We've had enough integrators ask for the same thing that I want to do it: a floor-standing six-axis robot arm for laser cutting and welding heads, sold through the integrators who build the cells. It carries 20 kg and reaches 2,000 mm to the wrist centre. Count on the head's weight sitting up to 100 mm ahead of the tool flange and 100 mm off to the side. No axis should be slower than 100°/s, the waist has to turn 140° each way, and the wrist has to bend 100° each way to get under a part. We'd build about 300 a year.

It has to fit what they already own. The tool side is ISO 9409-1-50-4-M6. The floor side is four M16 bolts on a 290 mm square, with the feet inside a 400 mm square plinth top; only the cable connection may overhang at the back. It runs from our 220 V three-phase cabinet. Keep it under 260 kg so their hoists manage. Cutting dust, fume and spatter must stay out, and people will want to fasten hoses and fibres along it. If power fails, the arm holds where it is, and it still knows its position after three months unplugged. Somebody will crash it, and that shouldn't cost them a gearbox.

I want the arm, without cabinet, built for about 9,000 dollars. We have turning, milling, grinding, welding, painting and an assembly hall. Around us are foundries for iron, steel and light alloys, forges, sheet-metal and gear shops, moulders, extruders, platers, heat treaters, a board assembler and the usual drive catalogues.

## Design

**What 20 kg at full stretch asks**

1. **Head load.** The head's centre lies 135 + 100 = 235 mm from the bend axis and 100 mm to the side, so its lever is √(235² + 100²) = 255 mm. That gives 196 N × 0.255 m = 50 N m at the wrist.

2. **Link masses.** I budget 28 kg for the lower arm, 29 for the elbow, 17 for the forearm and 7 for the wrist, drives included. These are estimates, to be weighed. Stretched level, the elbow holds about 410 N m. The shoulder holds 410 + 73 kg × 9.81 × 0.905 m + 28 kg × 9.81 × 0.45 m = about 1,180 N m.

**Getting the reach without overloading the shoulder**

3. **Shoulder ahead of the waist.** The reach is 210 + 905 + √(880² + 165²) = 2,010 mm. With the shoulder on the waist axis, the links would have to make up 210 mm. In the lower arm that adds 73 × 9.81 × 0.21 = 150 N m and takes the shoulder past its reducer's 1,250 N m.

4. **No balancer or parallel link.** The load fits the reducer, so neither earns its cost, and the space behind the arm stays free.

5. **Lower arm on one side.** A fork would need a second bearing and a wider turret. With the hub faces 112 mm beside the forearm's plane, the offset puts only about 73 × 9.81 × 0.112 = 80 N m of tilt on the elbow's hub.

6. **Roll axis 165 mm above the elbow axis.** The roll motor and the wrist leads then pass over the elbow drum. On the same level they would run into it.

7. **Iron below, aluminium above.** Base, waist ring and turret are ductile iron. Lower arm, elbow, forearm and wrist are cast A356. Only 70 N m is left at the shoulder, and 8 kg more at the elbow would use it up. Base and turret with their drives take about 150 kg of the mass limit, and the rest of the arm about 80.

**Six drives from three motors**

8. Waist and elbow share a 2 kW servo, the shoulder has 3 kW, and the three wrist axes share a 400 W servo. Bend and twist also share one reducer size. This serves the cost aim, as do reducers bought with their output bearings.

| Axis | Ratio | Static need, N m | Rated, N m | Speed |
|---|---|---|---|---|
| Waist | 147 | none | 980 | 110°/s |
| Shoulder | 121 | 1,180 | 1,250 | 146°/s |
| Elbow | 121 | 410 | 600 | 134°/s |
| Roll | 83 | about 53 | 79 | 273°/s |
| Bend | 96 | about 53 | 82 | 240°/s |
| Twist | 80 | 20 | 71 | 375°/s |

9. **Waist.** The stretched arm has about 240 kg m², so 980 N m gives 4 rad/s² and full speed in half a second. A 22-tooth pinion and an 88-tooth wheel put the motor 110 mm beside the axis. A motor on the axis would block the 52 mm way for the cables.

10. **Waist bearings.** They carry 2,450 N m, and the stretched arm alone takes 1,180 + 101 kg × 9.81 × 0.21 m = about 1,390. The shoulder's peak of 3,000 N m would overload them, so the controller limits acceleration.

11. **Screws at the hubs.** Three clusters, each of two M12 and six M8, hold the arm to the shoulder reducer. At 75 and 25 N m they give about 31 and 16 kN each. With friction of 0.15 they hold about 5,400 N m, against a peak of 3,000. Hardened washers protect the aluminium.

**A wrist that bends under the part**

12. **Motors near their joints.** Motors behind the elbow would need nested shafts and bevel gears. Placing two 1.6 kg motors forward costs about 26 N m at the shoulder, which is cheaper.

13. **Fork and belt.** The bend motor lies across the forearm, 157.5 mm behind its axis, and drives through 20- and 24-tooth pulleys. The twist motor sits inside the wrist. Its cap swings at a radius of 115.6 mm and the fork's root is 119 mm away, which leaves 3.4 mm. The root is left as cast, so the foundry must hold it within that, or it must be milled.

**Crashes, power cuts and lost counts**

14. **Waist stop.** A peg on the turret meets an 18 mm pin in the base at about 173°. At 2,450 N m the pin takes 13.9 kN on a 17.7 mm lever, or 430 MPa, which tempered 42CrMo4 bears with its yield of about 750. In a harder crash it should bend first, and it is cheap to renew.

15. **Shoulder and elbow stops.** Polyurethane buffers meet their stops 3° beyond the working range.

16. **Holding and counting.** Every motor has a spring-applied brake. At the shoulder that is 22 × 121 = 2,660 N m. Two lithium cells keep the encoders' counts, and their board needs a diode for each, so that either can be changed while the other works.

**Cables, hoses and dirt**

17. Twelve motor leads rise through the waist. Eight continue in a 30 mm conduit on seven saddles, round the outside of the turret, through the hollow lower arm and over the elbow. The bend and twist leads then pass a 22 mm sleeve in the roll drive, and the twist leads a 44 mm bore at the bend. Free loops in the base take up the waist's turn.

18. Gaskets, O-rings, lip seals and flange sealant close the covers and the gear rooms, except at four reducers' outputs, and slit grommets close the turret's neck and the roll sleeve's rear end, which would otherwise be open to the forearm's inside. The roll grommet stands still on the elbow, so its four leads take the roll's 180° in the 0.7 m ahead of it, at 257° a metre of the 360° they are made for. A rubber plug shuts the 6 mm gauge hole in the fork. The conduit's end at the elbow would be open to the base's inside, so it is packed round its leads with sealing putty and wrapped with self-fusing tape. Tapped pads and posts along the links take hoses and fibres.

**Making 300 a year**

- Large shapes: sand castings, mostly cored. Patterns pay at this volume, while metal moulds would not, and milling from solid wastes most of the block. Castings need draft, 3 mm of stock on most machined faces, and walls of 9 mm in the lower arm and 6 mm in the forearm.
- Reducer seats in turret and elbow: bore and pin seat cut in one holding, within 0.08 mm. A pilot centres each main joint, and a diamond pin only clocks it.
- Gears: 16MnCr5, hobbed, case-hardened, ground where they fit.
- Sleeves, shaft, trunnion and flanges: turned from bar.
- Brackets, plates, hatches and the floor cover: laser-cut sheet, with at most one bend.
- Gaskets: die-cut. The grommets are laser-cut.
- Bought: servos, reducers, bearings, seals, belt, buffers, plugs, cells, clips and screws.

**Assembly and service**

1. Screw the waist ring to the base.
2. Join waist reducer, wheel and turret. Set them on the ring, and fit the carrier screws, cable sleeve and floor cover from below.
3. Fit the waist motor, then the shoulder reducer and motor.
4. Hang the lower arm, then the elbow with its own drive.
5. Fit the roll reducer, flange, sleeve and motor.
6. Build wrist, bend drive and belt into the forearm on the bench, with the wrist's reducers greased and the bend and twist leads plugged in. Pass these leads through the roll sleeve and screw the forearm to the roll flange. Close the sleeve's rear end with its grommet and plate.
7. Draw in the other leads, clamp the conduit, pack and wrap its end at the elbow, and fit the connector plate with board and cells.
8. Fill the other gear rooms with grease, set the zeros of waist, shoulder, elbow and bend with a 6 mm gauge pin, plug the fork's gauge hole, close the covers and fit the last marks. The zeros come before the covers, because one gauge hole lies under the fork's far cover.

The belt is tensioned on slots with 3 mm of travel.

**Check against the brief**

- 20 kg: within the ratings of all six drives at standstill, but only by estimate. The 6% left at the shoulder must also carry the customer's hoses and the breakaway coupling, so links, hoses and coupling must be weighed before this counts as met. Working cycles and the castings' deflection are to be tested.
- Reach 2,000 mm: met, 2,010.
- 100°/s: met; the waist is slowest at 110.
- Waist 140°: met, 155. Wrist bend 100°: met, 115.
- Tool flange: met, four M6 on a 50 mm circle. The recess of 31.5 mm alone would leave out heads that centre on the standard's outside diameter, so the front is turned down to a rim of 63 mm, 6 mm high. The reducer's eight screws are sunk flush with the step behind it. Their seats cut 8 × 16 = 128° out of the rim, and 232° is left to centre on. Floor bolts: met, four 18 mm holes on a 290 mm square. 220 V: met, all six servos are wound for it. Feet: met, 354 mm square; the box overhangs behind.
- Under 260 kg: met by estimate, about 230.
- Dust, fume and spatter: missed at the elbow, where the roll motor's two plugs and the four lead plugs stand in the open without seals, three of them at 220 V. Sealed plugs and sockets must take their place, and the lead plugs must still pass the 22 mm roll sleeve. The reducers of waist, roll, bend and twist are listed without output seals and must be ordered with them. The rest is to be tested. The conduit's end, the roll sleeve's rear end and the fork's gauge hole are closed; the roll grommet's holes are 5 − 0.3 = 4.7 and 4 − 0.3 = 3.7 mm wide, so they grip their leads. How tight these and the other seals stay has to be tried. Hose fixing: met, M4 to M6 threads from turret to forearm.
- Holding without power: missed at the bend, whose brake acts through the belt, so a broken belt lets the head drop. With the belt whole, every axis holds by its brake's rating, the roll most narrowly, with 1.27 × 83 = 105 N m against 53. A second spring-applied brake, able to hold head and breakaway coupling, must sit on the bend reducer's input shaft, with a switch that closes it when the belt breaks. Its size has to be worked out, and with it a deeper cover for the fork, since only 1.7 mm is free over the pulley's screw.
- Three months unplugged: not yet met. The cells suffice, as one gives 8.5 Ah / 1 mA = 8,500 h against 2,200. But the backup line is drawn only to the back of the signal socket, and must branch to the encoders there, on the arm's side.
- Crash without a lost gearbox: missed at roll, bend and twist, which have only the controller's limits. The stops of waist and elbow are to be tested. The shoulder's buffers are too thin by estimate: at full speed the stretched arm brings ½ × 175 kg m² × 2.55² = 570 J. Half of their 26 mm of polyurethane, at a radius of 151 mm, stops that with a mean of 6,600 N m, and the waist's bearings bear 4,900 in a stop. Buffers with more travel must be sized, then tested. A breakaway coupling with a stop switch must go between flange and head, and keep the head captive. Its release load has to be worked out, and its weight and length come on top of the head's 20 kg and 100 mm, out of the 6% left at the shoulder and the 79 − 53 = 26 N m left at the roll axis.
- 9,000 dollars: not costed; quotes for parts and our own hours must be added up before release. Shared drives, sand castings and plain sheet parts serve it.
- Open: the reducers' bolt patterns must be settled with their supplier before the patterns are cut.
- Not yet in the model that follows: the second bend brake, the elbow's sealed plugs, the four output seals, the backup line's branches, the longer shoulder buffers and the breakaway coupling. All six hold up its release.

design.py (build123d, millimetres) builds the pieces and their assembly, and ends with product, the parts list, where each made piece names the folder of its shop programs. Its other words: bodies: what moves as one, the first standing still; joins: how the copies of a body hold; joints: a tree, each at 0 in the pose drawn; couples: gears, screws, belts and cables; cables: drawn only; order: each copy with the way it comes from, and how far; show: about six seconds of the product at work; stands: false if it is held, hung or bolted down; mounted: what a wall, door or bench holds; yearly: how many are made in a year; spec: the ratings, loads, sizes and flows of such a product; drives: what moves each axis; tools: tool points with their payload; tolerances: datums, sizes and fits that matter, by piece. Part 1 of 5:

FILE: design.py
"""Six-axis industrial robot arm: 2000 mm reach, 20 kg payload."""

import math
from bisect import bisect
from collections import namedtuple
from functools import cache
from itertools import accumulate

from build123d import *


# ---------------------------------------------------------------- axes and pose
SHOULDER_X, SHOULDER_Z = 210, 480
ARM, ELBOW_OFFSET, FOREARM, WRIST = 905, 165, 880, 135
ARM_ANGLE, FOREARM_ANGLE, WRIST_ANGLE = 106, 23.5, -92
HUB_W = 112  # the lower arm's hubs stand this far beside the forearm's axis

# ---------------------------------------------------------------- shop sizes
STOCK, COVER_STOCK, DRAFT, LEAD_IN = 3, 2, 1.5, 0.5
EDGE_BREAK = 0.3  # cut edges that a hand meets are broken so far on the mill, or tumbled; the solids leave it out
FIT, CLOSE_FIT, WIDE_FIT = 0.04, 0.03, 0.15  # a pilot is this much smaller than its bore: close (H7/h6) on motors and main reducers, wide where no gear runs
PRESS, SLIP, FLOAT = 0.02, 0.01, 0.5  # one ring of a bearing is pressed (small ones by half), the other slips on and has room to float
PLAY = 0.05  # between the fixed and the turning part of a bought unit
PITCH = {3: 0.5, 4: 0.7, 5: 0.8, 6: 1, 8: 1.25, 10: 1.5, 12: 1.75}
TAP_DRILL = {3: 2.5, 4: 3.3, 5: 4.2, 6: 5, 8: 6.8, 10: 8.5, 12: 10.2}
CLEAR = {3: 3.4, 4: 4.5, 5: 5.5, 6: 6.6, 8: 9, 10: 11, 12: 13.5}
HEAD = {3: (5.5, 2.5), 4: (7, 3), 5: (8.5, 4), 6: (10, 5), 8: (13, 6), 10: (16, 8), 12: (18, 10)}  # ISO 4762: head, key
CLINCH = {3: (4.2, 6.3, 1.5), 4: (5.4, 7.9, 2), 5: (6.4, 8.7, 2)}  # self-clinching nuts: hole, body, height
DOWELS = {4: 10, 6: 16, 8: 16}  # ISO 2338: length
DIAMOND_LANDS, DIAMOND_ANGLE = {4: 0.8, 6: 1, 8: 1.6}, 60  # diamond pins: the width of a land, and the angle between its flats
PIN_POSITION = 0.08  # the zone of a reducer's bore and of its pin's seat, which are cut in one holding
WASHERS = {6: (11, 6.4, 1.6), 8: (15, 8.4, 1.6), 10: (18, 10.5, 1.6), 12: (20, 13, 2)}  # ISO 7092: outside, bore, thickness
THIN, SHEET, PLATE, THICK = 1.9, 3.04, 4.76, 9.53  # stock gauges
CORD, GLAND_WIDE, GLAND_DEEP = 2, 2.7, 1.5  # O-ring and its recess round a pilot
GASKET, SQUEEZE = 1, 0.85  # flat rubber keeps this share of its thickness
SQUEEZED = SQUEEZE * GASKET

# ---------------------------------------------------------------- servo motors, with brake and encoder
Frame = namedtuple("Frame", "square corner flange body waist pilot pilot_high circle bolt collar shoulder shaft tip key key_long key_at end brake cap cap_d")
LARGE = Frame(130, 14, 14, 124, 128, 110, 5, 145, 8, 28, 7, 22, 57, 6, 32, 36, 6, 28, 24, 66)
SMALL = Frame(60, 8, 8, 60, 61, 50, 3, 70, 4, 17, 4, 14, 30, 5, 18, 18, 5, 23, 16, 48)
KEYWAY_TO = {22: 13.8, 14: 9.3}  # DIN 6885, from the axis
AXIS_MOTOR, SHOULDER_MOTOR, WRIST_MOTOR = 224, 268, 119  # lengths: 2 kW, 3 kW, 400 W
SOCKET_X, SIGNAL_X = -76, -37
Plug = namedtuple("Plug", "d thread pitch deep long")
POWER_PLUG, ENCODER_PLUG = {AXIS_MOTOR: Plug(30, 23, 1, 12, 50), SHOULDER_MOTOR: Plug(46, 40, 1.5, 14, 70)}, Plug(17, 14, 1, 8, 22)
SMALL_PLUG, PLUG_NOSE, PLUG_LEAD, PLUGS_APART = (15, 10, 11), (13, 8, 5), 8, 12  # it passes the roll sleeve beside three leads
TIE_WIDE, TIE_THICK, TIE_Z = 3.6, 1, -101

# ---------------------------------------------------------------- reducers
Cycloid = namedtuple("Cycloid", "flange thick circle bolts start spigot deep body out carrier small large plug play zero")
Cluster = namedtuple("Cluster", "size radius angles seat")
SHOULDER_GEAR = Cycloid(250, 20, 234, 16, -9, 204, 28, 214, 52, 190, Cluster(8, 84, (-31, -18.6, -6.2, 6.2, 18.6, 31), 17), Cluster(12, 66, (-9.5, 9.5), 23), 84, 2 * FIT, 2)
ELBOW_GEAR = Cycloid(204, 18, 188, 12, -4, 160, 24, 170, 46, 152, Cluster(6, 66, (-29, -19, 0, 19, 29), 13), Cluster(10, 50, (-11, 11), 20), 64, FIT, 4)
CYCLOID_RATIO, WAIST_RATIO, ROLL_RATIO, WRIST_RATIO = 121, 36.75, 50, 80
MOTOR_BACK = 72  # from a cycloidal reducer's back to its motor's flange
SUN_D, SUN_LONG = 30, 90
WAIST_FLANGE, WAIST_BODY, WAIST_SPIGOT, WAIST_CARRIER, WAIST_HOLLOW, CARRIER_BOLT_R = 272, 212, 200, 170, 64, 68
WAIST_BOLT_R, WAIST_HOLES, WAIST_GRIP = 116, range(10, 360, 20), 15
ROLL_CASE, ROLL_THICK, ROLL_CASE_R, ROLL_OUTPUT, ROLL_OUTPUT_R, ROLL_DOWEL = 170, 16, 78.5, 140, 58, 15
WAVE_CASE, WAVE_THICK, WAVE_CASE_R, WAVE_NOSE, WAVE_SPIGOT, WAVE_OUTPUT, WAVE_OUT = 107, 10, 48, 86, 72, 76, 32
BEND_BOLT_R, TWIST_BOLT_R = 21, 33

# ---------------------------------------------------------------- gears, belt, bearings and seals
WAIST_MODULE, WAIST_PINION, WAIST_WHEEL = 2, 22, 88
ROLL_MODULE, ROLL_PINION, ROLL_WHEEL = 1.5, 27, 45
WAIST_CENTRES = WAIST_MODULE * (WAIST_PINION + WAIST_WHEEL) / 2
ROLL_CENTRES = ROLL_MODULE * (ROLL_PINION + ROLL_WHEEL) / 2
BACKLASH = 0.1
BELT_PITCH, BELT_WIDE, BELT_BACK, BELT_CENTRES, MOTOR_TEETH, SHAFT_TEETH = 5, 8, 1.7, 157.5, 20, 24  # HTD 425-5M
GROOVE, GROOVE_DEEP = 3.2, 2.2
BEARINGS = {6815: (75, 95, 10), 6811: (55, 72, 9), 6807: (35, 47, 7), 6902: (15, 28, 7), 6901: (12, 24, 6)}
WAIST_SEAL, ROLL_SEAL = (60, 80, 8), (28, 40, 6)
SEAL_CONE, CONE_FROM = 20, {60: 56, 28: 25.2}  # DIN 3760: the lead-in of a shaft, its angle and small end

# ---------------------------------------------------------------- base
BASE_HIGH, BASE_R, BASE_FOOT_R, BASE_WALL, BASE_KNEE, BASE_BORE = 168, 153, 160, 9, 135, 250
FEET, FOOT_HIGH, FOOT_HALF, FOOT_TIP, SOLE_HIGH = 354, 31, 57, 234, 11
FLOOR_SQUARE, FLOOR_HOLE = 290, 18  # for M16 floor bolts
RIB_OFFSET, RIB_THICK, RIB_REACH = 52, 10, 184
BOX_X, BOX_LOW, BOX_HIGH, BOX_NARROW, BOX_WIDE, BOX_STEP = -272, 3, 130, 68, 81, (-231, -198)
DOOR_WIDE, DOOR_HIGH, DOOR_Z = 104, 108, 66
LUG_X, LUG_HALF, LUG_STEP, LUG_HIGH, LUG_RIB, LUG_HEEL = (-255, -225, -195), 20, 183, 212, 158, (-268, 136)
STOP_Z, STOP_D, STOP_HEAD, STOP_TIP, SET_SCREW = 200, 18, 26, -169, 8
RING_TOP, RING_KNEE, RING_BORE_R, RING_UNDER, RING_WEB, RING_BOLT_R, CARRIER_Z = 220, 200, 126, 163, 181, 145, 186
DRAIN_R, DRAIN_Z, EARTH_R, WEEP_HOLE = 72, 178, 100, 4
FLOOR_COVER, FLOOR_RECESS, FLOOR_BOLT_R = 300, 5, 144
SOCKET_Y, SOCKET_SIZE, SOCKET_HOLES, SOCKET_CUTOUT = 30, (43, 113), (32, 103), (35, 82)  # size 16B housings
TRAY_LONG, TRAY_HIGH, TRAY_Y, TRAY_FOOT, TRAY_CLIP_X = 192, 90, 10.5, 20, 182
BOARD_SIZE, BOARD_HOLES, BOARD_X, BOARD_THICK, STANDOFF = (70, 60), (62, 52), 90, 1.6, 8
CELL_PLUGS, BACKUP_PLUG = ((-14, -21), (14, -21)), (-22, 8)  # on the board
CELL_D, CELL_LONG, CELL_X = 26, 50, (50, 102)  # ER26500

# ---------------------------------------------------------------- turret
TURRET_Z, SKIRT_R, SKIRT_TOP_R, SKIRT_WALL, SKIRT_HIGH, GUARD_HIGH, TRAY_Z = 240, 162, 168, 9, 306, 340, 266
DOME_R, DOME_Z, CHAMBER_R, CHAMBER_Z, NECK_Z, PINION_FLOOR = 106, 302, 96, 290, 319, 252
WAIST_MOTOR_Z, WHEEL_Z, WHEEL_FACE, WHEEL_PILOT, WHEEL_BOLT_R = 322, 266, 20, 72, 54
WAIST_BOLTS = [angle for angle in WAIST_HOLES if angle != 90]  # the pinion runs over the last hole
GUTTER_R, GUTTER_DRAINS, WAIST_ZERO = 142, (30, 55, 160, 185, 225, 320), 135
DISC_R, NOSE_NEAR, NOSE_FAR, WEB_W = 130, 54, 34, (42, 54)
NOSE = [(72, 262), (140, 245), (218, 268, 150), (317, 360, 200), (337, 458), (210, 480), (84, 480), (72, 440)]
WEB = [(-150, 262), (110, 262), (110, 480), (93, 508), (50, 435, 300), (-9, 369, 300), (-112, 306), (-150, 296)]
NEAR_POCKETS = [([(88, 312, 6), (150, 312, 6), (155, 338, 6), (122, 358, 6), (88, 380, 6)], 44), ([(160, 264, 6), (226, 291, 6), (210, 326, 6), (166, 332, 6)], 44)]
FAR_POCKETS = [([(88, 312, 6), (150, 312, 6), (156, 352, 6), (120, 376, 6), (88, 410, 6)], 28), ([(162, 266, 6), (216, 288, 8), (268, 346, 4), (210, 340, 6), (168, 346, 6)], 28)]
SKIRT_PADS, SKIRT_PAD_Z, SKIRT_PAD_W = (-76, 76), 278, 156
PEG_X, PEG_D, PEG_LONG, PEG_SUNK, PEG_SEAT = 178, 28, 74, 22, 65
BRACKET_Z, BRACKET_BOLTS, REAR_BOLTS = 308, ((-36, -140), (-15, -144), (68, -126)), ((-96, -28), (-80, -28))
CRADLE_R, CRADLE_ANGLES, CRADLE_TOE, CRADLE_W = (133, 147, 168), (201, 217, 272, 294), (25, -190), 106  # the rib under the shoulder, whose ends are its stops
CRADLE_POCKETS, CRADLE_POCKET_DEEP = ([(236, 300, 3), (270, 338, 3), (223, 328, 3)], [(64, 414, 3), (78, 388, 3), (96, 400, 3), (83, 423, 3)]), 5
SLEEVE_BORE, SLEEVE_FLANGE, SLEEVE_BOLT_R, SLEEVE_TOP = 52, 90, 39, 314
GROMMET_D, GROMMET_THICK, GROMMET_Z, GROMMET_BOLTS, HARNESS_X, HARNESS_Z = 72, 5, 317, 65, 48, 390
GROMMET_CONDUIT, GROMMET_LEADS = (-8, 0), {"waist": ((7, -17.5), (7, 17.5)), "shoulder": ((15.5, -7), (15.5, 7))}

# ---------------------------------------------------------------- lower arm: x, y0, y1, z0, z1, fullness, widest line
PARTING = 26
ARM_ROWS = [(x, y0, y1, 1, z1, n, PARTING) for x, y0, y1, z1, n in (
    (-108, -108, 108, 50, (5, 6)), (20, -106, 110, 66, (5, 6)), (100, -90, 115, 94, (3.6, 5)), (170, -70, 119, 108, (2.9, 4.5)),
    (300, -45, 123, 108, (2.7, 4)), (460, -27, 126, 104, (2.7, 4)), (620, -33, 123, 100, (2.7, 4)), (730, -47, 117, 96, (2.9, 4.5)),
    (810, -65, 108, 80, (3.6, 5)), (885, -85, 91, 58, (5, 6)), (992, -87, 87, 48, (5, 6)))]
ARM_WALL, HUB_R, HUB_RIM, HUB_FLOOR, HUB_SEAT, HUB_PAD = 9, (108, 87), 11, 14, 16, 18
HUB_DISC, HUB_RIB = (118, 112), (64, 7)
SCOOPS = ([(50, -88), (103, -64), (140, -22), (148, 16), (132, 52), (98, 76), (50, 92)], [(850, 85), (795, 78), (762, 58), (752, 28), (769, -15), (812, -48), (862, -70)])
ARM_PADS, ARM_PAD = ((180, 31, 107, 113), (708, 35, 90, 102)), (54, 20, 36)
ARM_CLAMPS, CLAMP_Z, CLAMP_REACH = ((80, 10, 12), (815, 20, 170)), 36, 42
ARM_DRAINS = ((111, 45), (123, -9), (759, 23), (761, 37))
# Behind each hub stands a curved rib with a buffer at both ends: the angles are those of the buffers' faces
Striker = namedtuple("Striker", "x radii angles deep buffer")
STRIKERS, STRIKER_ROOT = (Striker(0, (134, 172), (-13, 43), 54, (40, 34, 30)), Striker(ARM, (107, 129), (150, 200), 57, (32, 20, 20))), 5
BUFFER_HOLES, BUFFER_PLATE = 18, 4

# ---------------------------------------------------------------- elbow
ELBOW_R, BARREL_R, BARREL_REAR, BARREL_FRONT, ROLL_SEAT_X = 103, 100, 74, 183, 150
NECK = [(40, 0), (102, -14), (112, 22, 60), (132, 80, 40), (168, 104, 10), (168, 165), (40, 165)]
GUSSET = [(100, 20), (122, 26), (136, 50, 20), (172, 55, 8), (176, 100), (100, 100)]
NECK_RIB = [(-42, 92), (20, 70), (90, 100), (90, 186), (72, 186), (52, 138, 50), (8, 120, 60)]
NECK_NEAR, NECK_FAR, GUSSET_W, RIB_W = 58, 26, 12, (46, 58)
ELBOW_LUGS = ((162, 119, 24), (191, 116, 20))  # angle, reach, width
HORN_ANGLES, HORN_W = (114, 128), 94  # the third lug is the upper stop
ELBOW_POSTS, POST_Y = (122, 170), 290
SIDE_PAD, SIDE_PAD_HOLES, SIDE_PAD_AT = (38, 48), (22, 32), (100, 160, 103)
ELBOW_CLAMP, ELBOW_MARK = (144, 38, 103), (168, 165, 103)  # along the barrel, angle over its side, radius
SECTOR_R, SECTOR_ANGLES, SECTOR_BOLTS, SECTOR_W = (104, 126), (8, 61), (18, 38), 84
SECTOR_DOWELS, SEAL_BOSS_R = (28, 50), 28
ROLL_FLANGE_X, ROLL_OUT_X, ROOT_X, ROOT_THICK, ROOT_BOLT_R, ROOT_PILOT, ROOT_PILOT_LONG = 184, 187, 203, 14, 89, 136, 4
ROLL_WHEEL_X, ROLL_FACE, ROLL_WHEEL_PILOT, ROLL_WHEEL_R, ROLL_BEARING_X = 108, 12, 38, 24, 92
ROLL_SLEEVE_BORE, ROLL_SLEEVE_FLANGE, ROLL_SLEEVE_R, ROLL_SLEEVE_END = 22, 54, 21, 76
ROLL_GROMMET_THICK, ROLL_GROMMET_FLAT, ROLL_GROMMET_R = 3, 22, 24  # it lies on the seal's boss, and its flat clears the roll motor
ROLL_CASE_RING, ROLL_OUTPUT_RING = 138, 50  # O-rings that lie against the rim of their recess
LEAD_SOCKET, LEAD_SOCKET_HOLES = (19, 22, 10), 26
LEAD_PLATE_W, LEAD_PLATE_BOLTS, LEAD_PLUGS = 39, ((196, 56), (216, 56)), ((42, 203), (26, 170))

# ---------------------------------------------------------------- forearm: x, half height, half width, fullness
FORE_ROWS = [(x, -h, h, -w, w, n, 0) for x, h, w, n in (
    (212, 80, 80, 2), (255, 74, 74, 2), (310, 65, 65, 2), (360, 61, 60, 2), (450, 60, 58, 2.2), (530, 61, 58, 2.3), (585, 65, 58, 2.5), (640, 71, 58, 2.8), (716, 73, 58, 3))]
FORE_WALL, BAND_X, BAND_HALF, BAND_W = 6, 290, (31, 40), 63
COVER_X, COVER_R, COVER_HIGH, COVER_WALL, COVER_SEAT, RIM, BOLT_INSET = 720, (60, 73), 24, 4, 9, 10, 6
FORK_GAP, FORK_FLOOR, FORK_W, CROTCH_X, FORK_CLIP = 60, 70, 96, 761, (790, 28)
FORK_FLARE, FLARE_W, FORK_BLEND, ROOT_BEVEL = 13, 50, 24, 10
FEED_RIB = [(680, 76), (696, 52, 6), (722, 52, 6), (738, 76)]  # inside each flank, from cheek to cheek: it feeds the lower one as the casting freezes
HATCH_X, HATCH, HATCH_HOLES, HATCH_WINDOW = 595, (68, 54), (56, 42), (42, 28)
ROOT_PAD = (256, 80)
FORE_POSTS = ((469, 70, 0), (728, 85, 0), (871, 83, 68), (871, 83, -68), (709, -85, 0))
BEND_MOTOR_X, BEND_MOTOR_W, PLATE_SLOTS, TENSION = FOREARM - BELT_CENTRES, 80, (26, 78), 3
BELT_W, PULLEY_TOP, CAP_BEARING_W = 100, 110.5, 88
TRUNNION_FLANGE, TRUNNION_PILOT, TRUNNION_BORE, TRUNNION_R = 92, 60, 44, 38.5

# ---------------------------------------------------------------- wrist
WRIST_R, WRIST_W, WRIST_FACE_W, NOSE_R, NOSE_X, WRIST_REAR = 60, 46, 50, 58, 98, -66
ROOM, ROOM_CORNER, TWIST_MOTOR_X = (66, 76), 8, 30
CAP_SIZE, CAP_END, CAP_EARS, CAP_BOLTS = (74, 86), -110, 112, (48, 100)
FLANGE_D, FLANGE_THICK = 104, 18
FLANGE_PILOT_DEEP = 3
NOSE_PAD, BEND_MARK_AT = (52, 18, 58.5), (65, 0, 54)  # from x, width, height
TOOL_CIRCLE, TOOL_RECESS, TOOL_RIM, TOOL_DOWEL = 50, 31.5, (63, 6), 6  # ISO 9409-1-50-4-M6; the rim's diameter and height

# ---------------------------------------------------------------- conduit and marks
CONDUIT, SADDLE_SPAN, CONDUIT_Z, CONDUIT_W, CONDUIT_REAR, SADDLES_X = 30, 44, 353, 178, -153, (16, 83)
GUIDE_SIZE, GUIDE_NECK = (100, 68), 55
MARK, MARK_HOLES, SPACER_THICK, ZERO_PIN = (14, 16), 7, THICK, 6
POWER, SIGNAL = 0, 1
LEADS = {"roll": (5, 4), "shoulder": (10, 6), "twist": (5, 4), "elbow": (9, 6), "bend": (5, 4), "waist": (9, 6)}  # diameters, as they lie round a bundle
BUNDLES, TURRET_BUNDLE, TWIST_BUNDLE = (21, 15), 19, 9
CLIP_WIDE, CLIP_WALL, CLIP_TAB, CLIP_REACH = 12, 2.5, 2, 8  # DIN 3016

X, Y, Z = Vector(1, 0, 0), Vector(0, 1, 0), Vector(0, 0, 1)
FLIP = Rot(180, 0, 0)


# ================================================================ places
def facing(point, way=Z, x=None):
    """A place on a face whose normal is way."""
    return Location(Plane(point, x_dir=x or (Y if abs(way.X) > 0.9 else X), z_dir=way))


def polar(radius, angle):
    return radius * math.cos(math.radians(angle)), radius * math.sin(math.radians(angle))


def spread(face, radius, angles):
    return [face * Pos(*polar(radius, angle)) for angle in angles]


def circle(face, radius, count, start=0):
    return spread(face, radius, [start + 360 * k / count for k in range(count)])


def corners(face, wide, high):
    return [face * Pos(i * wide / 2, j * high / 2) for i, j in ((1, 1), (-1, 1), (-1, -1), (1, -1))]


def pair(face, apart):
    return [face * Pos(way * apart / 2, 0) for way in (-1, 1)]


def lifted(places, high):
    return [place * Pos(0, 0, high) for place in places]


def motor_bolts(face, frame):
    return circle(face, frame.circle / 2, 4, 45)


def clusters(face, cluster):
    return spread(face, cluster.radius, [third + angle for third in (0, 120, 240) for angle in cluster.angles])


def pin_holes(face, gear):
    return circle(face, gear.circle / 2, gear.bolts // 2, gear.start - 180 / gear.bolts)


def clip_bolt(seat, d):
    """Where the screw of a clip stands, whose loop lies on the seat."""
    return seat * Pos(d / 2 + CLIP_REACH, 0)


def plug_seats(face):
    """Of a small power plug and its encoder plug; their leads leave along +x."""
    return [face * Pos(0, side * PLUGS_APART / 2) for side in (-1, 1)]


# each link's frame: x along the link, z along the shoulder's axis
SHOULDER_AT = facing((SHOULDER_X, 0, SHOULDER_Z), -Y)
ARM_AT = SHOULDER_AT * Rot(0, 0, ARM_ANGLE) * Pos(0, 0, HUB_W)
ELBOW_AT = SHOULDER_AT * Rot(0, 0, ARM_ANGLE) * Pos(ARM, 0) * Rot(0, 0, FOREARM_ANGLE - ARM_ANGLE)
FORE_AT = ELBOW_AT * Pos(0, ELBOW_OFFSET)
WRIST_AT = FORE_AT * Pos(FOREARM, 0) * Rot(0, 0, WRIST_ANGLE)

# ================================================================ machined features
Cut = namedtuple("Cut", "kind d depth places rough above", defaults=(0, 0))


def faced(d, places, rough=0, above=STOCK + 1):
    """A flat round seat; rough is the opening in its middle."""
    return Cut("faced", d, 0, places, rough, above)


def bored(d, depth, places, rough):
    """A seat of H7 with a lead-in, from a hole of diameter rough."""
    return Cut("bored", d, depth, places, rough)


def recess(pilot, places):
    """The room of an O-ring round a pilot."""
    return Cut("milled", pilot + 2 * GLAND_WIDE, GLAND_DEEP, places, pilot - 2 * STOCK)


def milled(d, depth, places, rough):
    return Cut("milled", d, depth, places, rough)


def sunk(d, places, above=STOCK):
    """A counterbore or spot face down to the places."""
    return Cut("sunk", d, 0, places, 0, above)


def drilled(d, depth, places):
    return Cut("drilled", d, depth, places)


def reamed(d, depth, places):
    return Cut("reamed", d, depth, places)


def dowel_seat(size, places):
    """A dowel is pressed in here, half its length deep."""
    return reamed(size, DOWELS[size] / 2, places)


def dowel_hole(size, places):
    """This slips over a dowel's free half."""
    return reamed(size, DOWELS[size] / 2 + 1, places)


def tapped(size, depth, places):
    return Cut("tapped", size, depth, places)


def tapped_through(size, thick, places):
    return Cut("tapped", size, thick + 2 * PITCH[size], places, thick)


def clinched(size, thick, places):
    """Holes for self-clinching nuts behind a sheet; the places lie on the screws' side."""
    return Cut("clinched", size, thick, places)


def pilot_hole(cut):
    """Diameter and depth of the drilling under a thread or a reamed hole."""
    return (TAP_DRILL[cut.d], cut.depth + 2 * PITCH[cut.d]) if cut.kind == "tapped" else (cut.d - (0.2 if cut.d < 13 else 0.5), cut.depth + 1.5)


def cutter(cut):
    """The room that one hole of a cut takes."""
    r, top = (CLINCH[cut.d][0] if cut.kind == "clinched" else cut.d) / 2, cut.above or 0.5
    if cut.kind in ("tapped", "reamed"):
        d, deep = pilot_hole(cut)
        side = [(r, top), (r, -cut.depth), (d / 2, -cut.depth), (d / 2, -deep), (0, -deep - 0.3 * d)]
    elif cut.kind == "drilled":
        side = [(r, top), (r, -cut.depth), (0, -cut.depth - 0.3 * cut.d)]
    elif cut.kind == "bored":
        side = [(r + LEAD_IN, 0), (r, -LEAD_IN), (r, -cut.depth), (0, -cut.depth)]
    else:
        side = [(r, top), (r, -cut.depth), (0, -cut.depth)]
    return round_body([(0, side[0][1]), *side])


def machine(cuts):
    """Takes the cuts out of the part being built: faces and seats one by one, then all holes."""
    holes = []
    for cut in cuts.values():
        tool = cutter(cut)
        tools = [tool.moved(place) for place in cut.places]
        if cut.kind in ("drilled", "tapped", "reamed"):
            holes += tools
        else:
            add(tools, mode=Mode.SUBTRACT)
    if holes:
        add(holes, mode=Mode.SUBTRACT)


def threads(cuts):
    """The tapped holes among the cuts, as the product lists them."""
    return [{"male": False, "d": cut.d, "pitch": PITCH[cut.d], "from": place.position, "to": (place * Pos(0, 0, -(cut.rough or cut.depth))).position}
            for cut in cuts.values() if cut.kind == "tapped" for place in cut.places]


# ================================================================ sketches and bodies
def outline(points, at=Location()):
    """A sketch through the points; a third number rounds that corner."""
    with BuildSketch() as sketch:
        Polygon(*[p[:2] for p in points], align=None)
        for p in points:
            if len(p) > 2:
                fillet(sketch.vertices().sort_by_distance((p[0], p[1], 0))[0], p[2])
    return sketch.sketch.moved(at)


def half_section(points):
    return outline(points, Location(Plane.XZ))


def rectangle(wide, high, corner, at=Location()):
    return outline([(i * wide / 2, j * high / 2, corner) for i, j in ((1, 1), (-1, 1), (-1, -1), (1, -1))], at)


def oval(x0, r0, x1, r1, at=Location()):
    """Two circles on the x axis and their tangents."""
    angle = math.degrees(math.acos((r0 - r1) / (x1 - x0)))
    a, b, c, d = (Vector(x) + Vector(*polar(r, side * angle)) for x, r, side in (((x0, 0), r0, -1), ((x1, 0), r1, -1), ((x1, 0), r1, 1), ((x0, 0), r0, 1)))
    with BuildSketch() as sketch:
        with BuildLine():
            Line(a, b)
            ThreePointArc(b, (x1 + r1, 0), c)
            Line(c, d)
            ThreePointArc(d, (x0 - r0, 0), a)
        make_face()
    return sketch.sketch.moved(at)


def slot(long, wide, at=Location()):
    return oval((wide - long) / 2, wide / 2, (long - wide) / 2, wide / 2, at)


def sector_outline(inner, outer, start, end, at=Location(), short=0):
    """Part of a ring; short sets its ends back, parallel to the radii at start and end."""
    (a, b), (c, d) = ((start + back, end - back) for back in (math.degrees(math.asin(short / r)) for r in (outer, inner)))
    with BuildSketch() as sketch:
        with BuildLine():
            CenterArc((0, 0), outer, a, b - a)
            Line(polar(outer, b), polar(inner, d))
            CenterArc((0, 0), inner, d, c - d)
            Line(polar(inner, c), polar(outer, a))
        make_face()
        fillet(sketch.vertices(), 3)
    return sketch.sketch.moved(at)


def round_body(points, at=Location()):
    with BuildPart() as part:
        revolve(half_section(points), Axis.Z)
    return part.part.moved(at)


def boss(r, high, at, edge=2):
    """A drafted round boss that rises from at."""
    return round_body([(0, 0), (r + high * math.tan(math.radians(DRAFT)), 0), (r, high, edge), (0, high)], at)


def pad(sketch, high, edge=2, draft=DRAFT):
    """A drafted extrusion with a rounded top edge."""
    with BuildPart() as part:
        extrude(sketch, high, taper=draft)
        if edge:
            fillet(part.faces().sort_by(Axis((0, 0, 0), sketch.face().normal_at()))[-1].edges(), edge)
    return part.part


def blend(bodies, radius, above=None):
    """Adds bodies to the part being built, with a fillet where they meet it; edges no higher than above stay sharp."""
    add(bodies)
    fillet([edge for edge in edges(Select.NEW) if above is None or edge.center().Z > above + 0.1], radius)


def both_ways(points, at, high, low, edge):
    """A pad to each side of a parting."""
    return pad(outline(points, at), high, edge) + pad(outline(mirrored(points), at * FLIP), low, edge)


def mirrored(points):
    """The same outline for a sketch that faces the other way."""
    return [(p[0], -p[1], *p[2:]) for p in points]


def steps(*stages, lead=LEAD_IN):
    """The outside of a turned piece from (diameter, z0, z1), rising in z; lead breaks each outer edge."""
    line = []
    for k, (d, z0, z1) in enumerate(stages):
        low, high = k == 0 or stages[k - 1][0] < d, k == len(stages) - 1 or stages[k + 1][0] < d
        line += [(d / 2 - lead, z0), (d / 2, z0 + lead)] if low else [(d / 2, z0)]
        line += [(d / 2, z1 - lead), (d / 2 - lead, z1)] if high else [(d / 2, z1)]
    return line


def bores(*stages, lead=LEAD_IN):
    """The inside of a turned piece, from the same kind of list."""
    return [(-r, z) for r, z in steps(*[(-d, z0, z1) for d, z0, z1 in stages], lead=lead)][::-1]


def tube(outer, inner, z0, z1):
    return half_section([(inner / 2, z0), (outer / 2, z0), (outer / 2, z1), (inner / 2, z1)])


def section(x, y0, y1, z0, z1, n, mid, slope):
    """The outline across x: y0 to y1 wide at height mid, z0 to z1 high; n is its fullness above and below."""
    y, half, edges = (y0 + y1) / 2, (y1 - y0) / 2, []
    for high, power in zip((z1 - mid, z0 - mid), n):
        lean = min(slope * abs(high), 0.6 * half)
        turns = [k * math.pi / 400 for k in range(401)]
        rise = [abs(math.sin(t)) ** (2 / power) if 0 < k < 400 else 0 for k, t in enumerate(turns)]
        fine = [Vector(x, y + (half - lean * r) * math.copysign(abs(math.cos(t)) ** (2 / power), math.cos(t)), mid + high * r) for t, r in zip(turns, rise)]
        run = [0, *accumulate((b - a).length for a, b in zip(fine, fine[1:]))]
        spots = [(bisect(run, s := run[-1] * k / 12) - 1, s) for k in range(1, 12)]
        points = [fine[0], *(fine[i] + (fine[i + 1] - fine[i]) * ((s - run[i]) / (run[i + 1] - run[i])) for i, s in spots), fine[-1]]
        ways = [Vector(0, -lean, way * high).normalized() * (run[-1] / 12) for way in (1, -1)]
        edges.append(Edge.make_spline(points, ways, parameters=list(range(13)), scale=False))
    return Wire(edges)


def barrel(row, depth):
    """Rows that close an end as a barrel about z."""
    x, y0, y1, z0, z1, n, mid = row
    y, rows = (y0 + y1) / 2, []
    for f in (0.12, 0.2, 0.3, 0.4, 0.5, 0.6, 0.7, 0.8, 0.87, 0.93, 0.97, 0.99, 1):
        high = 1 - (1 - f) ** 4 * 1.3
        rows.append((x + depth * (1 - math.sqrt(1 - f * f)), y + (y0 - y) * f, y + (y1 - y) * f, mid + (z0 - mid) * high, mid + (z1 - mid) * high, n, mid))
    return rows


def even(rows, count):
    """Rows at even steps, on curves that pass through the given ones and never overshoot them."""
    flat = [(*r[:5], *(r[5] if isinstance(r[5], tuple) else (r[5], r[5])), r[6]) for r in rows]
    gaps = [math.hypot(b[0] - a[0], max(abs(v - u) for u, v in zip(a[1:5], b[1:5]))) for a, b in zip(flat, flat[1:])]
    rates = [[(v - u) / h for u, v in zip(a, b)] for a, b, h in zip(flat, flat[1:], gaps)]
    slopes = [rates[0], *([2 * p * q / (p + q) if p * q > 0 else 0 for p, q in zip(a, b)] for a, b in zip(rates, rates[1:])), rates[-1]]
    out = []
    for i in range(count):
        s, k = i * sum(gaps) / (count - 1), 0
        while k < len(gaps) - 1 and s > gaps[k]:
            s, k = s - gaps[k], k + 1
        t, h = s / gaps[k], gaps[k]
        r = [(1 + 2 * t) * (1 - t) ** 2 * a + t * (1 - t) ** 2 * h * p + t * t * (3 - 2 * t) * b + t * t * (t - 1) * h * q for a, b, p, q in zip(flat[k], flat[k + 1], slopes[k], slopes[k + 1])]
        out.append((*r[:5], (r[5], r[6]), r[7]))
    return out


def lofted(rows, count, wall=0):
    """A smooth drafted body through the rows, or the room inside it."""
    rows = even([(r[0], r[1] + wall, r[2] - wall, r[3] + wall, r[4] - wall, *r[5:]) for r in rows], count)
    near = [(rows[max(k - 1, 0)], rows[min(k + 1, count - 1)]) for k in range(count)]
    steep = [min(math.hypot(1, max(abs(b[1] - a[1]), abs(b[2] - a[2])) / (b[0] - a[0])), 4) for a, b in near]
    return Solid.make_loft([section(*r, math.tan(math.radians(DRAFT)) * s) for r, s in zip(rows, steep)])


def tooth_gap(module, teeth):
    """The gap between two involute teeth of 20 degrees, about +x."""
    pitch = module * teeth / 2
    base, root, tip = pitch * math.cos(math.radians(20)), pitch - 1.25 * module, pitch + 1.1 * module
    involute = lambda r: math.degrees(math.sqrt((r / base) ** 2 - 1) - math.acos(base / r))
    half = lambda r: math.degrees((math.pi * module / 2 + BACKLASH) / 2 / pitch) - involute(pitch) + involute(max(r, base))
    low, high = ([polar(r, side * half(r)) for r in (root + (tip - root) * k / 5 for k in range(6))] for side in (-1, 1))
    with BuildSketch() as sketch:
        with BuildLine():
            Spline(low)
            Line(low[-1], high[-1])
            Spline(high[::-1])
            ThreePointArc(high[0], (root, 0), low[0])
        make_face()
    return sketch.sketch


def keyway(frame, z0, z1):
    """A hub's keyway on +x, DIN 6885."""
    return Solid.make_box(KEYWAY_TO[frame.shaft], frame.key, z1 - z0, Plane((0, -frame.key / 2, z0)))


def key_seat(frame, z):
    """Where a key lies in its shaft."""
    return facing((KEYWAY_TO[frame.shaft] - 0.3 - frame.key, 0, z), X, Z)


# ================================================================ base
BASE_TOP, REAR_FACE, FLOOR_COVER_AT = Pos(0, 0, BASE_HIGH), facing((BOX_X, 0, DOOR_Z), -X), Pos(0, 0, FLOOR_RECESS) * FLIP
RING_BOLTS = dict(radius=RING_BOLT_R, count=16, start=11.25)
DOOR_BOLTS = corners(Location(), DOOR_WIDE + 16, DOOR_HIGH - 18)
BASE_CUTS = {
    "sole": faced(2 * FOOT_TIP + 20, [FLIP]),
    "top": faced(2 * BASE_R + 6, [BASE_TOP], BASE_BORE - 2 * STOCK),
    "spigot bore": bored(BASE_BORE, 8, [BASE_TOP], BASE_BORE - 2 * STOCK),
    "rear face": faced(200, [REAR_FACE], 0, STOCK + 2),
    "floor bolt seats": sunk(36, corners(Pos(0, 0, FOOT_HIGH - 2), FLOOR_SQUARE, FLOOR_SQUARE), 2),
    "floor bolts": drilled(FLOOR_HOLE, FOOT_HIGH + STOCK + 1, corners(Pos(0, 0, FOOT_HIGH), FLOOR_SQUARE, FLOOR_SQUARE)),
    "levelling screws": tapped_through(8, FOOT_HIGH + STOCK, corners(Pos(0, 0, FOOT_HIGH), FLOOR_SQUARE - 44, FLOOR_SQUARE + 36)),
    "fixture holes": drilled(CLEAR[6], 32, circle(BASE_TOP, BASE_BORE / 2 + 7, 8, 22.5)),
    "floor dowels": reamed(10, 16, [FLIP * Pos(FLOOR_SQUARE / 2 + 18, side * (FLOOR_SQUARE / 2 - 22)) for side in (-1, 1)]),
    "cover recess": milled(FLOOR_COVER + 2, FLOOR_RECESS, [FLIP], 2 * (BASE_FOOT_R - 22)),
    "cover bolts": tapped_through(4, 11, circle(FLOOR_COVER_AT, FLOOR_BOLT_R, 6, 30)),
    "ring bolts": tapped(8, 18, circle(BASE_TOP, **RING_BOLTS)),
    "ring dowel": dowel_seat(8, spread(BASE_TOP, RING_BOLT_R - 5, [0])),
    "plate bolts": tapped(5, 12, [REAR_FACE * place for place in DOOR_BOLTS]),
    "stop pin": reamed(STOP_D, LUG_X[2] - LUG_X[1] + 2, [facing((LUG_X[1] - 0.5, 0, STOP_Z), -X)]),
    "stop set screw": tapped(6, LUG_HALF - STOP_D / 2 + 2, [facing(((LUG_X[1] + LUG_X[2]) / 2, LUG_HALF - 1, STOP_Z), Y)]),
}


@cache
def base_casting():
    half = FEET / 2 * math.sqrt(2)
    foot = [(120, -FOOT_HALF), (half - FOOT_HALF, -FOOT_HALF, 4), (FOOT_TIP, FOOT_TIP - half, 4), (FOOT_TIP, half - FOOT_TIP, 4), (half - FOOT_HALF, FOOT_HALF, 4), (120, FOOT_HALF)]
    side = [(BOX_X - STOCK - 1, BOX_NARROW, 3), (BOX_STEP[0], BOX_NARROW, 10), (BOX_STEP[1], BOX_WIDE, 10), (-110, BOX_WIDE)]
    parting, turns = Pos(0, 0, BOX_LOW), [Rot(0, 0, 45 + 90 * k) for k in range(4)]
    with BuildPart() as part:
        revolve(half_section([(0, BOX_LOW), (BASE_FOOT_R + 0.5, BOX_LOW), (BASE_R + 1, BASE_KNEE + 8, 200), (BASE_R, BASE_HIGH + STOCK), (0, BASE_HIGH + STOCK)]), Axis.Z)
        # connector box, with the lug of the waist stop
        blend(pad(outline(mirrored(side) + side[::-1], parting), BOX_HIGH - BOX_LOW, 2.5, 1), 8, BOX_LOW)
        for x0, x1, half_wide, top in ((LUG_X[2] - 6, -140, LUG_HALF - 8, LUG_RIB), (LUG_X[0], LUG_X[1] + 6, LUG_HALF - 2, LUG_STEP), (LUG_X[1] - 2, LUG_X[2] + 2, LUG_HALF, LUG_HIGH)):
            blend(pad(rectangle(x1 - x0, 2 * half_wide, 4, Pos((x0 + x1) / 2, 0, BOX_HIGH - 2)), top - BOX_HIGH + 2, 2, 1), 4)
        add(pad(rectangle(20, 2 * LUG_HALF - 16, 3, Pos(LUG_HEEL[0] + 10, 0, BOX_HIGH - 2)), LUG_HEEL[1] - BOX_HIGH + 2, 1))
        # four feet, each between two ribs or between a rib and the box
        blend([pad(outline(foot, parting * turn), FOOT_HIGH - BOX_LOW) for turn in turns], 4, BOX_LOW)
        rib = [outline([(130, RIB_OFFSET - t / 2), (reach, RIB_OFFSET - t / 2, 2.5), (reach, RIB_OFFSET + t / 2, 2.5), (130, RIB_OFFSET + t / 2)], Pos(0, -1.5, z))
               for z, reach, t in ((FOOT_HIGH - 2, RIB_REACH, RIB_THICK), (BASE_KNEE + 2, 143, RIB_THICK - 3.5))]
        rib = Solid.make_loft([s.wire() for s in rib], ruled=True)
        blend([one for turn in turns for one in (rib.moved(turn), rib.mirror(Plane.XZ).moved(turn)) if one.center().X > -140], 2)
        # the sole
        revolve(half_section([(0, -STOCK), (BASE_FOOT_R + 3.5, -STOCK), (BASE_FOOT_R + 4, BOX_LOW), (BASE_FOOT_R + 3.5, SOLE_HIGH - 1, 2), (BASE_FOOT_R - 2, SOLE_HIGH + 3), (0, SOLE_HIGH + 3)]), Axis.Z)
        add([pad(outline(foot, parting * turn * FLIP), BOX_LOW + STOCK, 0) for turn in turns])
        # the room inside, open to the floor, the top and the rear
        revolve(half_section([(0, -STOCK), (BASE_FOOT_R - 22, -STOCK), (BASE_FOOT_R - 22, SOLE_HIGH), (BASE_FOOT_R - BASE_WALL - 1, SOLE_HIGH + 8, 6), (BASE_R - BASE_WALL + 1, BASE_KNEE, 8),
                              (BASE_BORE / 2 - STOCK, BASE_KNEE + 14, 5), (BASE_BORE / 2 - STOCK, BASE_HIGH + STOCK), (0, BASE_HIGH + STOCK)]), Axis.Z, mode=Mode.SUBTRACT)
        extrude(rectangle(DOOR_WIDE, DOOR_HIGH, 3, REAR_FACE * Pos(0, 0, 2 * STOCK)), BOX_X + 100, mode=Mode.SUBTRACT)
        extrude(rectangle(2 * (BOX_WIDE - BASE_WALL - 2), DOOR_HIGH - 2, 8, facing((BOX_STEP[1], 0, DOOR_Z), X)), 90, mode=Mode.SUBTRACT)
    return part.part


@cache
def make_base():
    with BuildPart() as part:
        add(base_casting())
        machine(BASE_CUTS)
    return part.part


@cache
def make_floor_cover():
    with BuildPart() as part:
        with BuildSketch():
            Circle(FLOOR_COVER / 2)
            Circle(WEEP_HOLE / 2, mode=Mode.SUBTRACT)
            with PolarLocations(FLOOR_BOLT_R, 6, 30):
                Circle(CLEAR[4] / 2, mode=Mode.SUBTRACT)
        extrude(amount=THIN)
    return part.part


RING_SOLE = Pos(0, 0, RING_UNDER) * FLIP
CARRIER_BOLTS, CARRIER_SEAT = dict(radius=CARRIER_BOLT_R, count=9, start=10), Pos(0, 0, CARRIER_Z)
DRAIN_SEAT = facing((0, BASE_R - 2, DRAIN_Z), Y)  # the waist's old grease leaves here
RING_PAD, RING_PADS = 20, [Rot(0, 0, angle) * Pos(BASE_R - 14.5, 0, RING_KNEE - 4) for angle in (-90, WAIST_ZERO)]
RING_MARK = RING_PADS[0] * Pos(RING_PAD / 2, 0) * Rot(0, -DRAFT, 0) * facing((0, 0, RING_TOP - RING_KNEE - 1), X)
RING_CUTS = {
    "ring bolts": drilled(CLEAR[8], RING_TOP - BASE_HIGH + 1, circle(Pos(0, 0, RING_TOP), **RING_BOLTS)),
    "carrier bolts": drilled(CLEAR[12], CARRIER_Z - RING_UNDER + 1, circle(RING_SOLE, **CARRIER_BOLTS)),
    "sleeve bolts": tapped(5, 12, circle(RING_SOLE, SLEEVE_BOLT_R, 4, 45)),
    "base dowel": dowel_hole(8, [place * FLIP for place in BASE_CUTS["ring dowel"].places]),
    "carrier dowel": dowel_seat(8, spread(CARRIER_SEAT, CARRIER_BOLT_R, [250])),
    "drain seat": sunk(18, [DRAIN_SEAT]),
    "drain": tapped(10, 13, [DRAIN_SEAT]),
    "drain way": drilled(TAP_DRILL[10], DRAIN_SEAT.position.Y - DRAIN_R + 1, [DRAIN_SEAT]),
    "drain mouth": drilled(8, CARRIER_Z - DRAIN_Z, spread(CARRIER_SEAT, DRAIN_R, [90])),
    "zero hole": reamed(ZERO_PIN, 10, spread(Pos(0, 0, RING_TOP), GUTTER_R, [WAIST_ZERO])),
    "mark bolts": tapped(3, 7, pair(RING_MARK, MARK_HOLES)),
    "earth bolt": tapped(5, 12, [RING_SOLE * Pos(-EARTH_R, 0) * Rot(0, 0, 70)]),
}
RING_TURNED = {
    "top": [(BASE_R + 5, RING_TOP), (RING_BORE_R - 5, RING_TOP)],
    "seat": [(WAIST_CARRIER / 2 + 15, CARRIER_Z + 3), *bores((WAIST_SEAL[0], RING_UNDER + GLAND_DEEP, CARRIER_Z), (WAIST_CARRIER, CARRIER_Z, CARRIER_Z + 3))],
    "sole": [(WAIST_SEAL[0] / 2 + GLAND_WIDE, RING_UNDER + GLAND_DEEP), (WAIST_SEAL[0] / 2 + GLAND_WIDE, RING_UNDER),
             ((BASE_BORE - WIDE_FIT) / 2 - LEAD_IN, RING_UNDER), ((BASE_BORE - WIDE_FIT) / 2, RING_UNDER + LEAD_IN), ((BASE_BORE - WIDE_FIT) / 2, BASE_HIGH), (BASE_R + 5, BASE_HIGH)],
}


@cache
def waist_ring_casting():
    low, hole, hub = BASE_HIGH - STOCK, WAIST_SEAL[0] / 2 - STOCK, WAIST_CARRIER / 2 + 10
    with BuildPart() as part:
        revolve(half_section([(hole - 1, RING_UNDER - STOCK), (BASE_BORE / 2 + STOCK, RING_UNDER - STOCK), (BASE_BORE / 2 + STOCK + 1, low), (BASE_R + 0.5, low), (BASE_R - 0.5, RING_TOP + STOCK),
                              (RING_BORE_R + 1.5, RING_TOP + STOCK), (RING_BORE_R, RING_WEB, 6), (hub + 3, RING_WEB, 3), (hub, CARRIER_Z + 3 + STOCK), (hole, CARRIER_Z + 3 + STOCK), (hole - 2, low)]), Axis.Z)
        # sixteen scallops leave a boss under each screw
        scallop = [outline([(r, -half), (BASE_R + 10, -half), (BASE_R + 10, half), (r, half)], Pos(0, 0, z)).wire() for z, r, half in ((RING_KNEE - 3, BASE_R + 1.5, 20), (RING_TOP + STOCK + 1, 135, 21))]
        with PolarLocations(0, 16):
            add(Solid.make_loft(scallop, ruled=True), mode=Mode.SUBTRACT)
        # pads for the zero mark and the zero hole, and a rib over the drain
        add([pad(rectangle(RING_PAD, RING_PAD + 2, 2, place), RING_TOP + STOCK - place.position.Z, 0) for place in RING_PADS])
        add(pad(rectangle(20, RING_BORE_R - hub + 12, 2, Pos(0, (hub + RING_BORE_R) / 2, DRAIN_Z)), 10, 1))
    return part.part


@cache
def make_waist_ring():
    top, seat, sole = RING_TURNED.values()
    with BuildPart() as part:
        add(waist_ring_casting())
        revolve(half_section([*top, (top[1][0], RING_TOP + 10), (seat[0][0], RING_TOP + 10), *seat, *sole, (BASE_R + 5, RING_UNDER - 10), (0, RING_UNDER - 10), (0, RING_TOP + 20), (BASE_R + 5, RING_TOP + 20)]), Axis.Z, mode=Mode.SUBTRACT)
        machine(RING_CUTS)
    return part.part


WAIST_SLEEVE_CUTS = {"bolts": drilled(CLEAR[5], 7, circle(Pos(0, 0, -6) * FLIP, SLEEVE_BOLT_R, 4, 45))}
Sleeve = namedtuple("Sleeve", "flange thick d bore long")
WAIST_SLEEVE = Sleeve(SLEEVE_FLANGE, 6, WAIST_SEAL[0], SLEEVE_BORE, SLEEVE_TOP - RING_UNDER)


def cone_start(sleeve):
    return sleeve.long - (sleeve.d - FIT - CONE_FROM[sleeve.d]) / 2 / math.tan(math.radians(SEAL_CONE))


def sleeve_outside(sleeve, stock=0):
    """A flange, the track of the lip seal, and the cone that leads the lip on to it."""
    r, tip = (sleeve.d - FIT + stock) / 2, CONE_FROM[sleeve.d] / 2
    return [*steps((sleeve.flange, -sleeve.thick, 0)), (r, 0), (r, cone_start(sleeve) - stock / 2 / math.tan(math.radians(SEAL_CONE))), (tip, sleeve.long)]


def sleeve_inside(sleeve):
    r = sleeve.bore / 2
    return [(r + 0.6, sleeve.long), (r, sleeve.long - 2), (r, 3 - sleeve.thick), (r + 0.5, 1.2 - sleeve.thick), (r + 2, -sleeve.thick)]


def cable_sleeve(sleeve, cuts):
    with BuildPart() as part:
        revolve(half_section(sleeve_outside(sleeve) + sleeve_inside(sleeve)), Axis.Z)
        machine(cuts)
    return part.part


@cache
def make_waist_sleeve():
    return cable_sleeve(WAIST_SLEEVE, WAIST_SLEEVE_CUTS)


@cache
def make_stop_pin():
    head, long = LUG_X[1] - LUG_X[0] - 1, STOP_TIP - LUG_X[1] + 1
    with BuildPart() as part:
        revolve(half_section([(0, -head), *steps((STOP_HEAD, -head, 0), (STOP_D - FIT, 0, long)), (0, long)]), Axis.Z)
    return part.part


CONNECTOR_PLATE, CONNECTORS_AT = (2 * BOX_NARROW - 4, BOX_HIGH - BOX_LOW - 4, 4), REAR_FACE * Pos(0, 0, SQUEEZED)
SOCKETS = [Pos(side * SOCKET_Y, 0, PLATE) for side in (-1, 1)]
TRAY_BOLTS = [Pos(0, y, PLATE) for y in (-25, 25)]
CONNECTOR_PLATE_CUTS = {"socket bolts": tapped_through(4, PLATE, [place for socket in SOCKETS for place in corners(socket, *SOCKET_HOLES)])}


@cache
def connector_plate_outline():
    with BuildSketch() as sketch:
        RectangleRounded(*CONNECTOR_PLATE)
        with Locations(*[(s.position.X, 0) for s in SOCKETS]):
            RectangleRounded(*SOCKET_CUTOUT, 2, mode=Mode.SUBTRACT)
        with Locations(*DOOR_BOLTS):
            Circle(CLEAR[5] / 2, mode=Mode.SUBTRACT)
        with Locations(*lifted(TRAY_BOLTS, -PLATE)):
            Circle(CLEAR[4] / 2, mode=Mode.SUBTRACT)
    return sketch.sketch


@cache
def make_connector_plate():
    with BuildPart() as part:
        extrude(connector_plate_outline(), PLATE)
        machine(CONNECTOR_PLATE_CUTS)
    return part.part


def gasket(outside, inside, bolts, size=4):
    with BuildPart() as part:
        with BuildSketch():
            add(outside)
            add(inside, mode=Mode.SUBTRACT)
            with Locations(*bolts):
                Circle(CLEAR[size] / 2, mode=Mode.SUBTRACT)
        extrude(amount=GASKET)
    return part.part


@cache
def make_connector_gasket():
    return gasket(rectangle(*CONNECTOR_PLATE), rectangle(DOOR_WIDE, DOOR_HIGH, 3), DOOR_BOLTS, 5)


def angle_section(thick, foot, leg, at):
    """A bend of sheet, one thickness inside: the foot lies along +x, the leg along +y, their outer faces on the axes."""
    return outline([(0, 0, 2 * thick), (foot, 0), (foot, thick), (thick, thick, thick), (thick, leg), (0, leg)], at)


# Bent brackets: the foot lies on z = 0 and points to +y, the leg rises with its outer face on y = 0, and x runs along the bend.
Bracket = namedtuple("Bracket", "thick foot leg foot_holes leg_holes cuts")

def bracket(shape):
    across = [p[0] for p in shape.foot + shape.leg]
    foot, leg = max(p[1] for p in shape.foot), max(p[1] for p in shape.leg)
    with BuildPart() as part:
        extrude(angle_section(shape.thick, foot, leg, facing((min(across), 0, 0), X)), max(across) - min(across))
        with BuildPart(mode=Mode.INTERSECT):
            extrude(outline(shape.foot), 2 * shape.thick)
            extrude(outline(shape.leg, facing((0, 2 * shape.thick, 0), -Y)), 2 * shape.thick)
        for x, y, d in shape.foot_holes:
            add(Solid.make_cylinder(d / 2, shape.thick, Plane((x, y, 0))), mode=Mode.SUBTRACT)
        for x, z, d in shape.leg_holes:
            add(Solid.make_cylinder(d / 2, shape.thick, Plane((x, 0, z), z_dir=Y)), mode=Mode.SUBTRACT)
        machine(shape.cuts)
    return part.part


def strip(half, long, corner=3):
    return [(-half, 0), (half, 0), (half, long, corner), (-half, long, corner)]


def on_leg(x, z):
    return facing((x, 0, z), -Y)


TRAY_AT = facing((BOX_X - SQUEEZED, TRAY_Y, DOOR_Z), X, Z)
CELL_SEATS = [facing((0, THIN, x), Y, X) * Rot(0, 0, 90) for x in CELL_X]
CELL_SPAN = CELL_D + 12
BOARD_SEAT = on_leg(0, BOARD_X) * Rot(0, 0, 90)
TRAY_CLIPS = [facing((0, THIN, TRAY_CLIP_X), Y, X), facing((0, 0, TRAY_CLIP_X), -Y, -X)]  # power leads behind the cells, encoder leads behind the board
BATTERY_TRAY = Bracket(THIN, strip(TRAY_HIGH / 2, TRAY_FOOT), strip(TRAY_HIGH / 2, TRAY_LONG), [], [(p.position.X, p.position.Z, 4.2) for p in corners(BOARD_SEAT, *BOARD_HOLES)], {
    "foot bolts": clinched(4, THIN, [Pos(p.position.Y, TRAY_Y) * FLIP for p in TRAY_BOLTS]),
    "clip bolts": clinched(5, THIN, [clip_bolt(seat, d) for seat, d in zip(TRAY_CLIPS, BUNDLES)]),
    "cell bolts": clinched(4, THIN, [place for seat in CELL_SEATS for place in pair(seat, CELL_SPAN)])})


@cache
def make_battery_tray():
    return bracket(BATTERY_TRAY)


@cache
def make_battery_board():
    with BuildPart() as part:
        with BuildSketch():
            RectangleRounded(*BOARD_SIZE, 2)
            with GridLocations(*BOARD_HOLES, 2, 2):
                Circle(1.6, mode=Mode.SUBTRACT)
        extrude(amount=BOARD_THICK)
    return part.part


# ================================================================ turret
def seat_w(gear):
    return HUB_W - gear.out


def motor_w(gear):
    return seat_w(gear) - gear.deep - MOTOR_BACK


def joint_cuts(axis, gear, turn):
    """What a housing has for a cycloidal reducer on one side and its motor on the other."""
    seat, back = axis * Pos(0, 0, seat_w(gear)), axis * Pos(0, 0, motor_w(gear)) * Rot(0, 0, turn) * FLIP
    return {
        "reducer face": faced(gear.flange + 3 if gear is ELBOW_GEAR else 2 * DISC_R + 4, [seat], gear.spigot - 2 * STOCK, 30),
        "reducer recess": recess(gear.spigot, [seat]),
        "reducer bore": bored(gear.spigot, gear.deep + 2, lifted([seat], -GLAND_DEEP), gear.spigot - 2 * STOCK),
        "reducer bolts": tapped(8, 20, circle(seat, gear.circle / 2, gear.bolts, gear.start)),
        "reducer dowel": dowel_seat(ZERO_PIN, [pin_holes(seat, gear)[gear.zero + 1]]),
        "motor face": faced(200, [back], LARGE.pilot - 2 * STOCK),
        "motor recess": recess(LARGE.pilot, [back]),
        "motor bore": bored(LARGE.pilot, 20, lifted([back], -GLAND_DEEP), LARGE.pilot - 2 * STOCK),
        "motor bolts": tapped(8, 13, motor_bolts(back, LARGE)),
        "grease plug": tapped(10, 30, spread(back, 76, [270])),
    }


def gear_room(gear):
    """The cored grease room behind a cycloidal reducer."""
    seat, back, bore = seat_w(gear), motor_w(gear), gear.spigot / 2
    return [(0, back - 10), (LARGE.pilot / 2 - STOCK, back - 10), (LARGE.pilot / 2 - STOCK, back + 19), (bore + 4, back + 19, 14), (bore + 4, seat - gear.deep - 6, 3),
            (bore - STOCK, seat - gear.deep + 1), (bore - STOCK, seat + 10), (0, seat + 10)]


TURRET_SOLE, WAIST_MOTOR_SEAT = Pos(0, 0, TURRET_Z) * FLIP, Pos(0, WAIST_CENTRES, WAIST_MOTOR_Z)
WAIST_MARK = facing((0, -SKIRT_TOP_R + 2, TURRET_Z + 8), -Y) * Rot(0, 0, 180)
WAIST_SEAL_Z = CHAMBER_Z + BEARINGS[6815][2] + 2
PEG_AT, HARNESS_SEAT = Pos(PEG_X, 0, PEG_SUNK) * TURRET_SOLE, Pos(0, 0, GROMMET_Z + SQUEEZE * GROMMET_THICK)
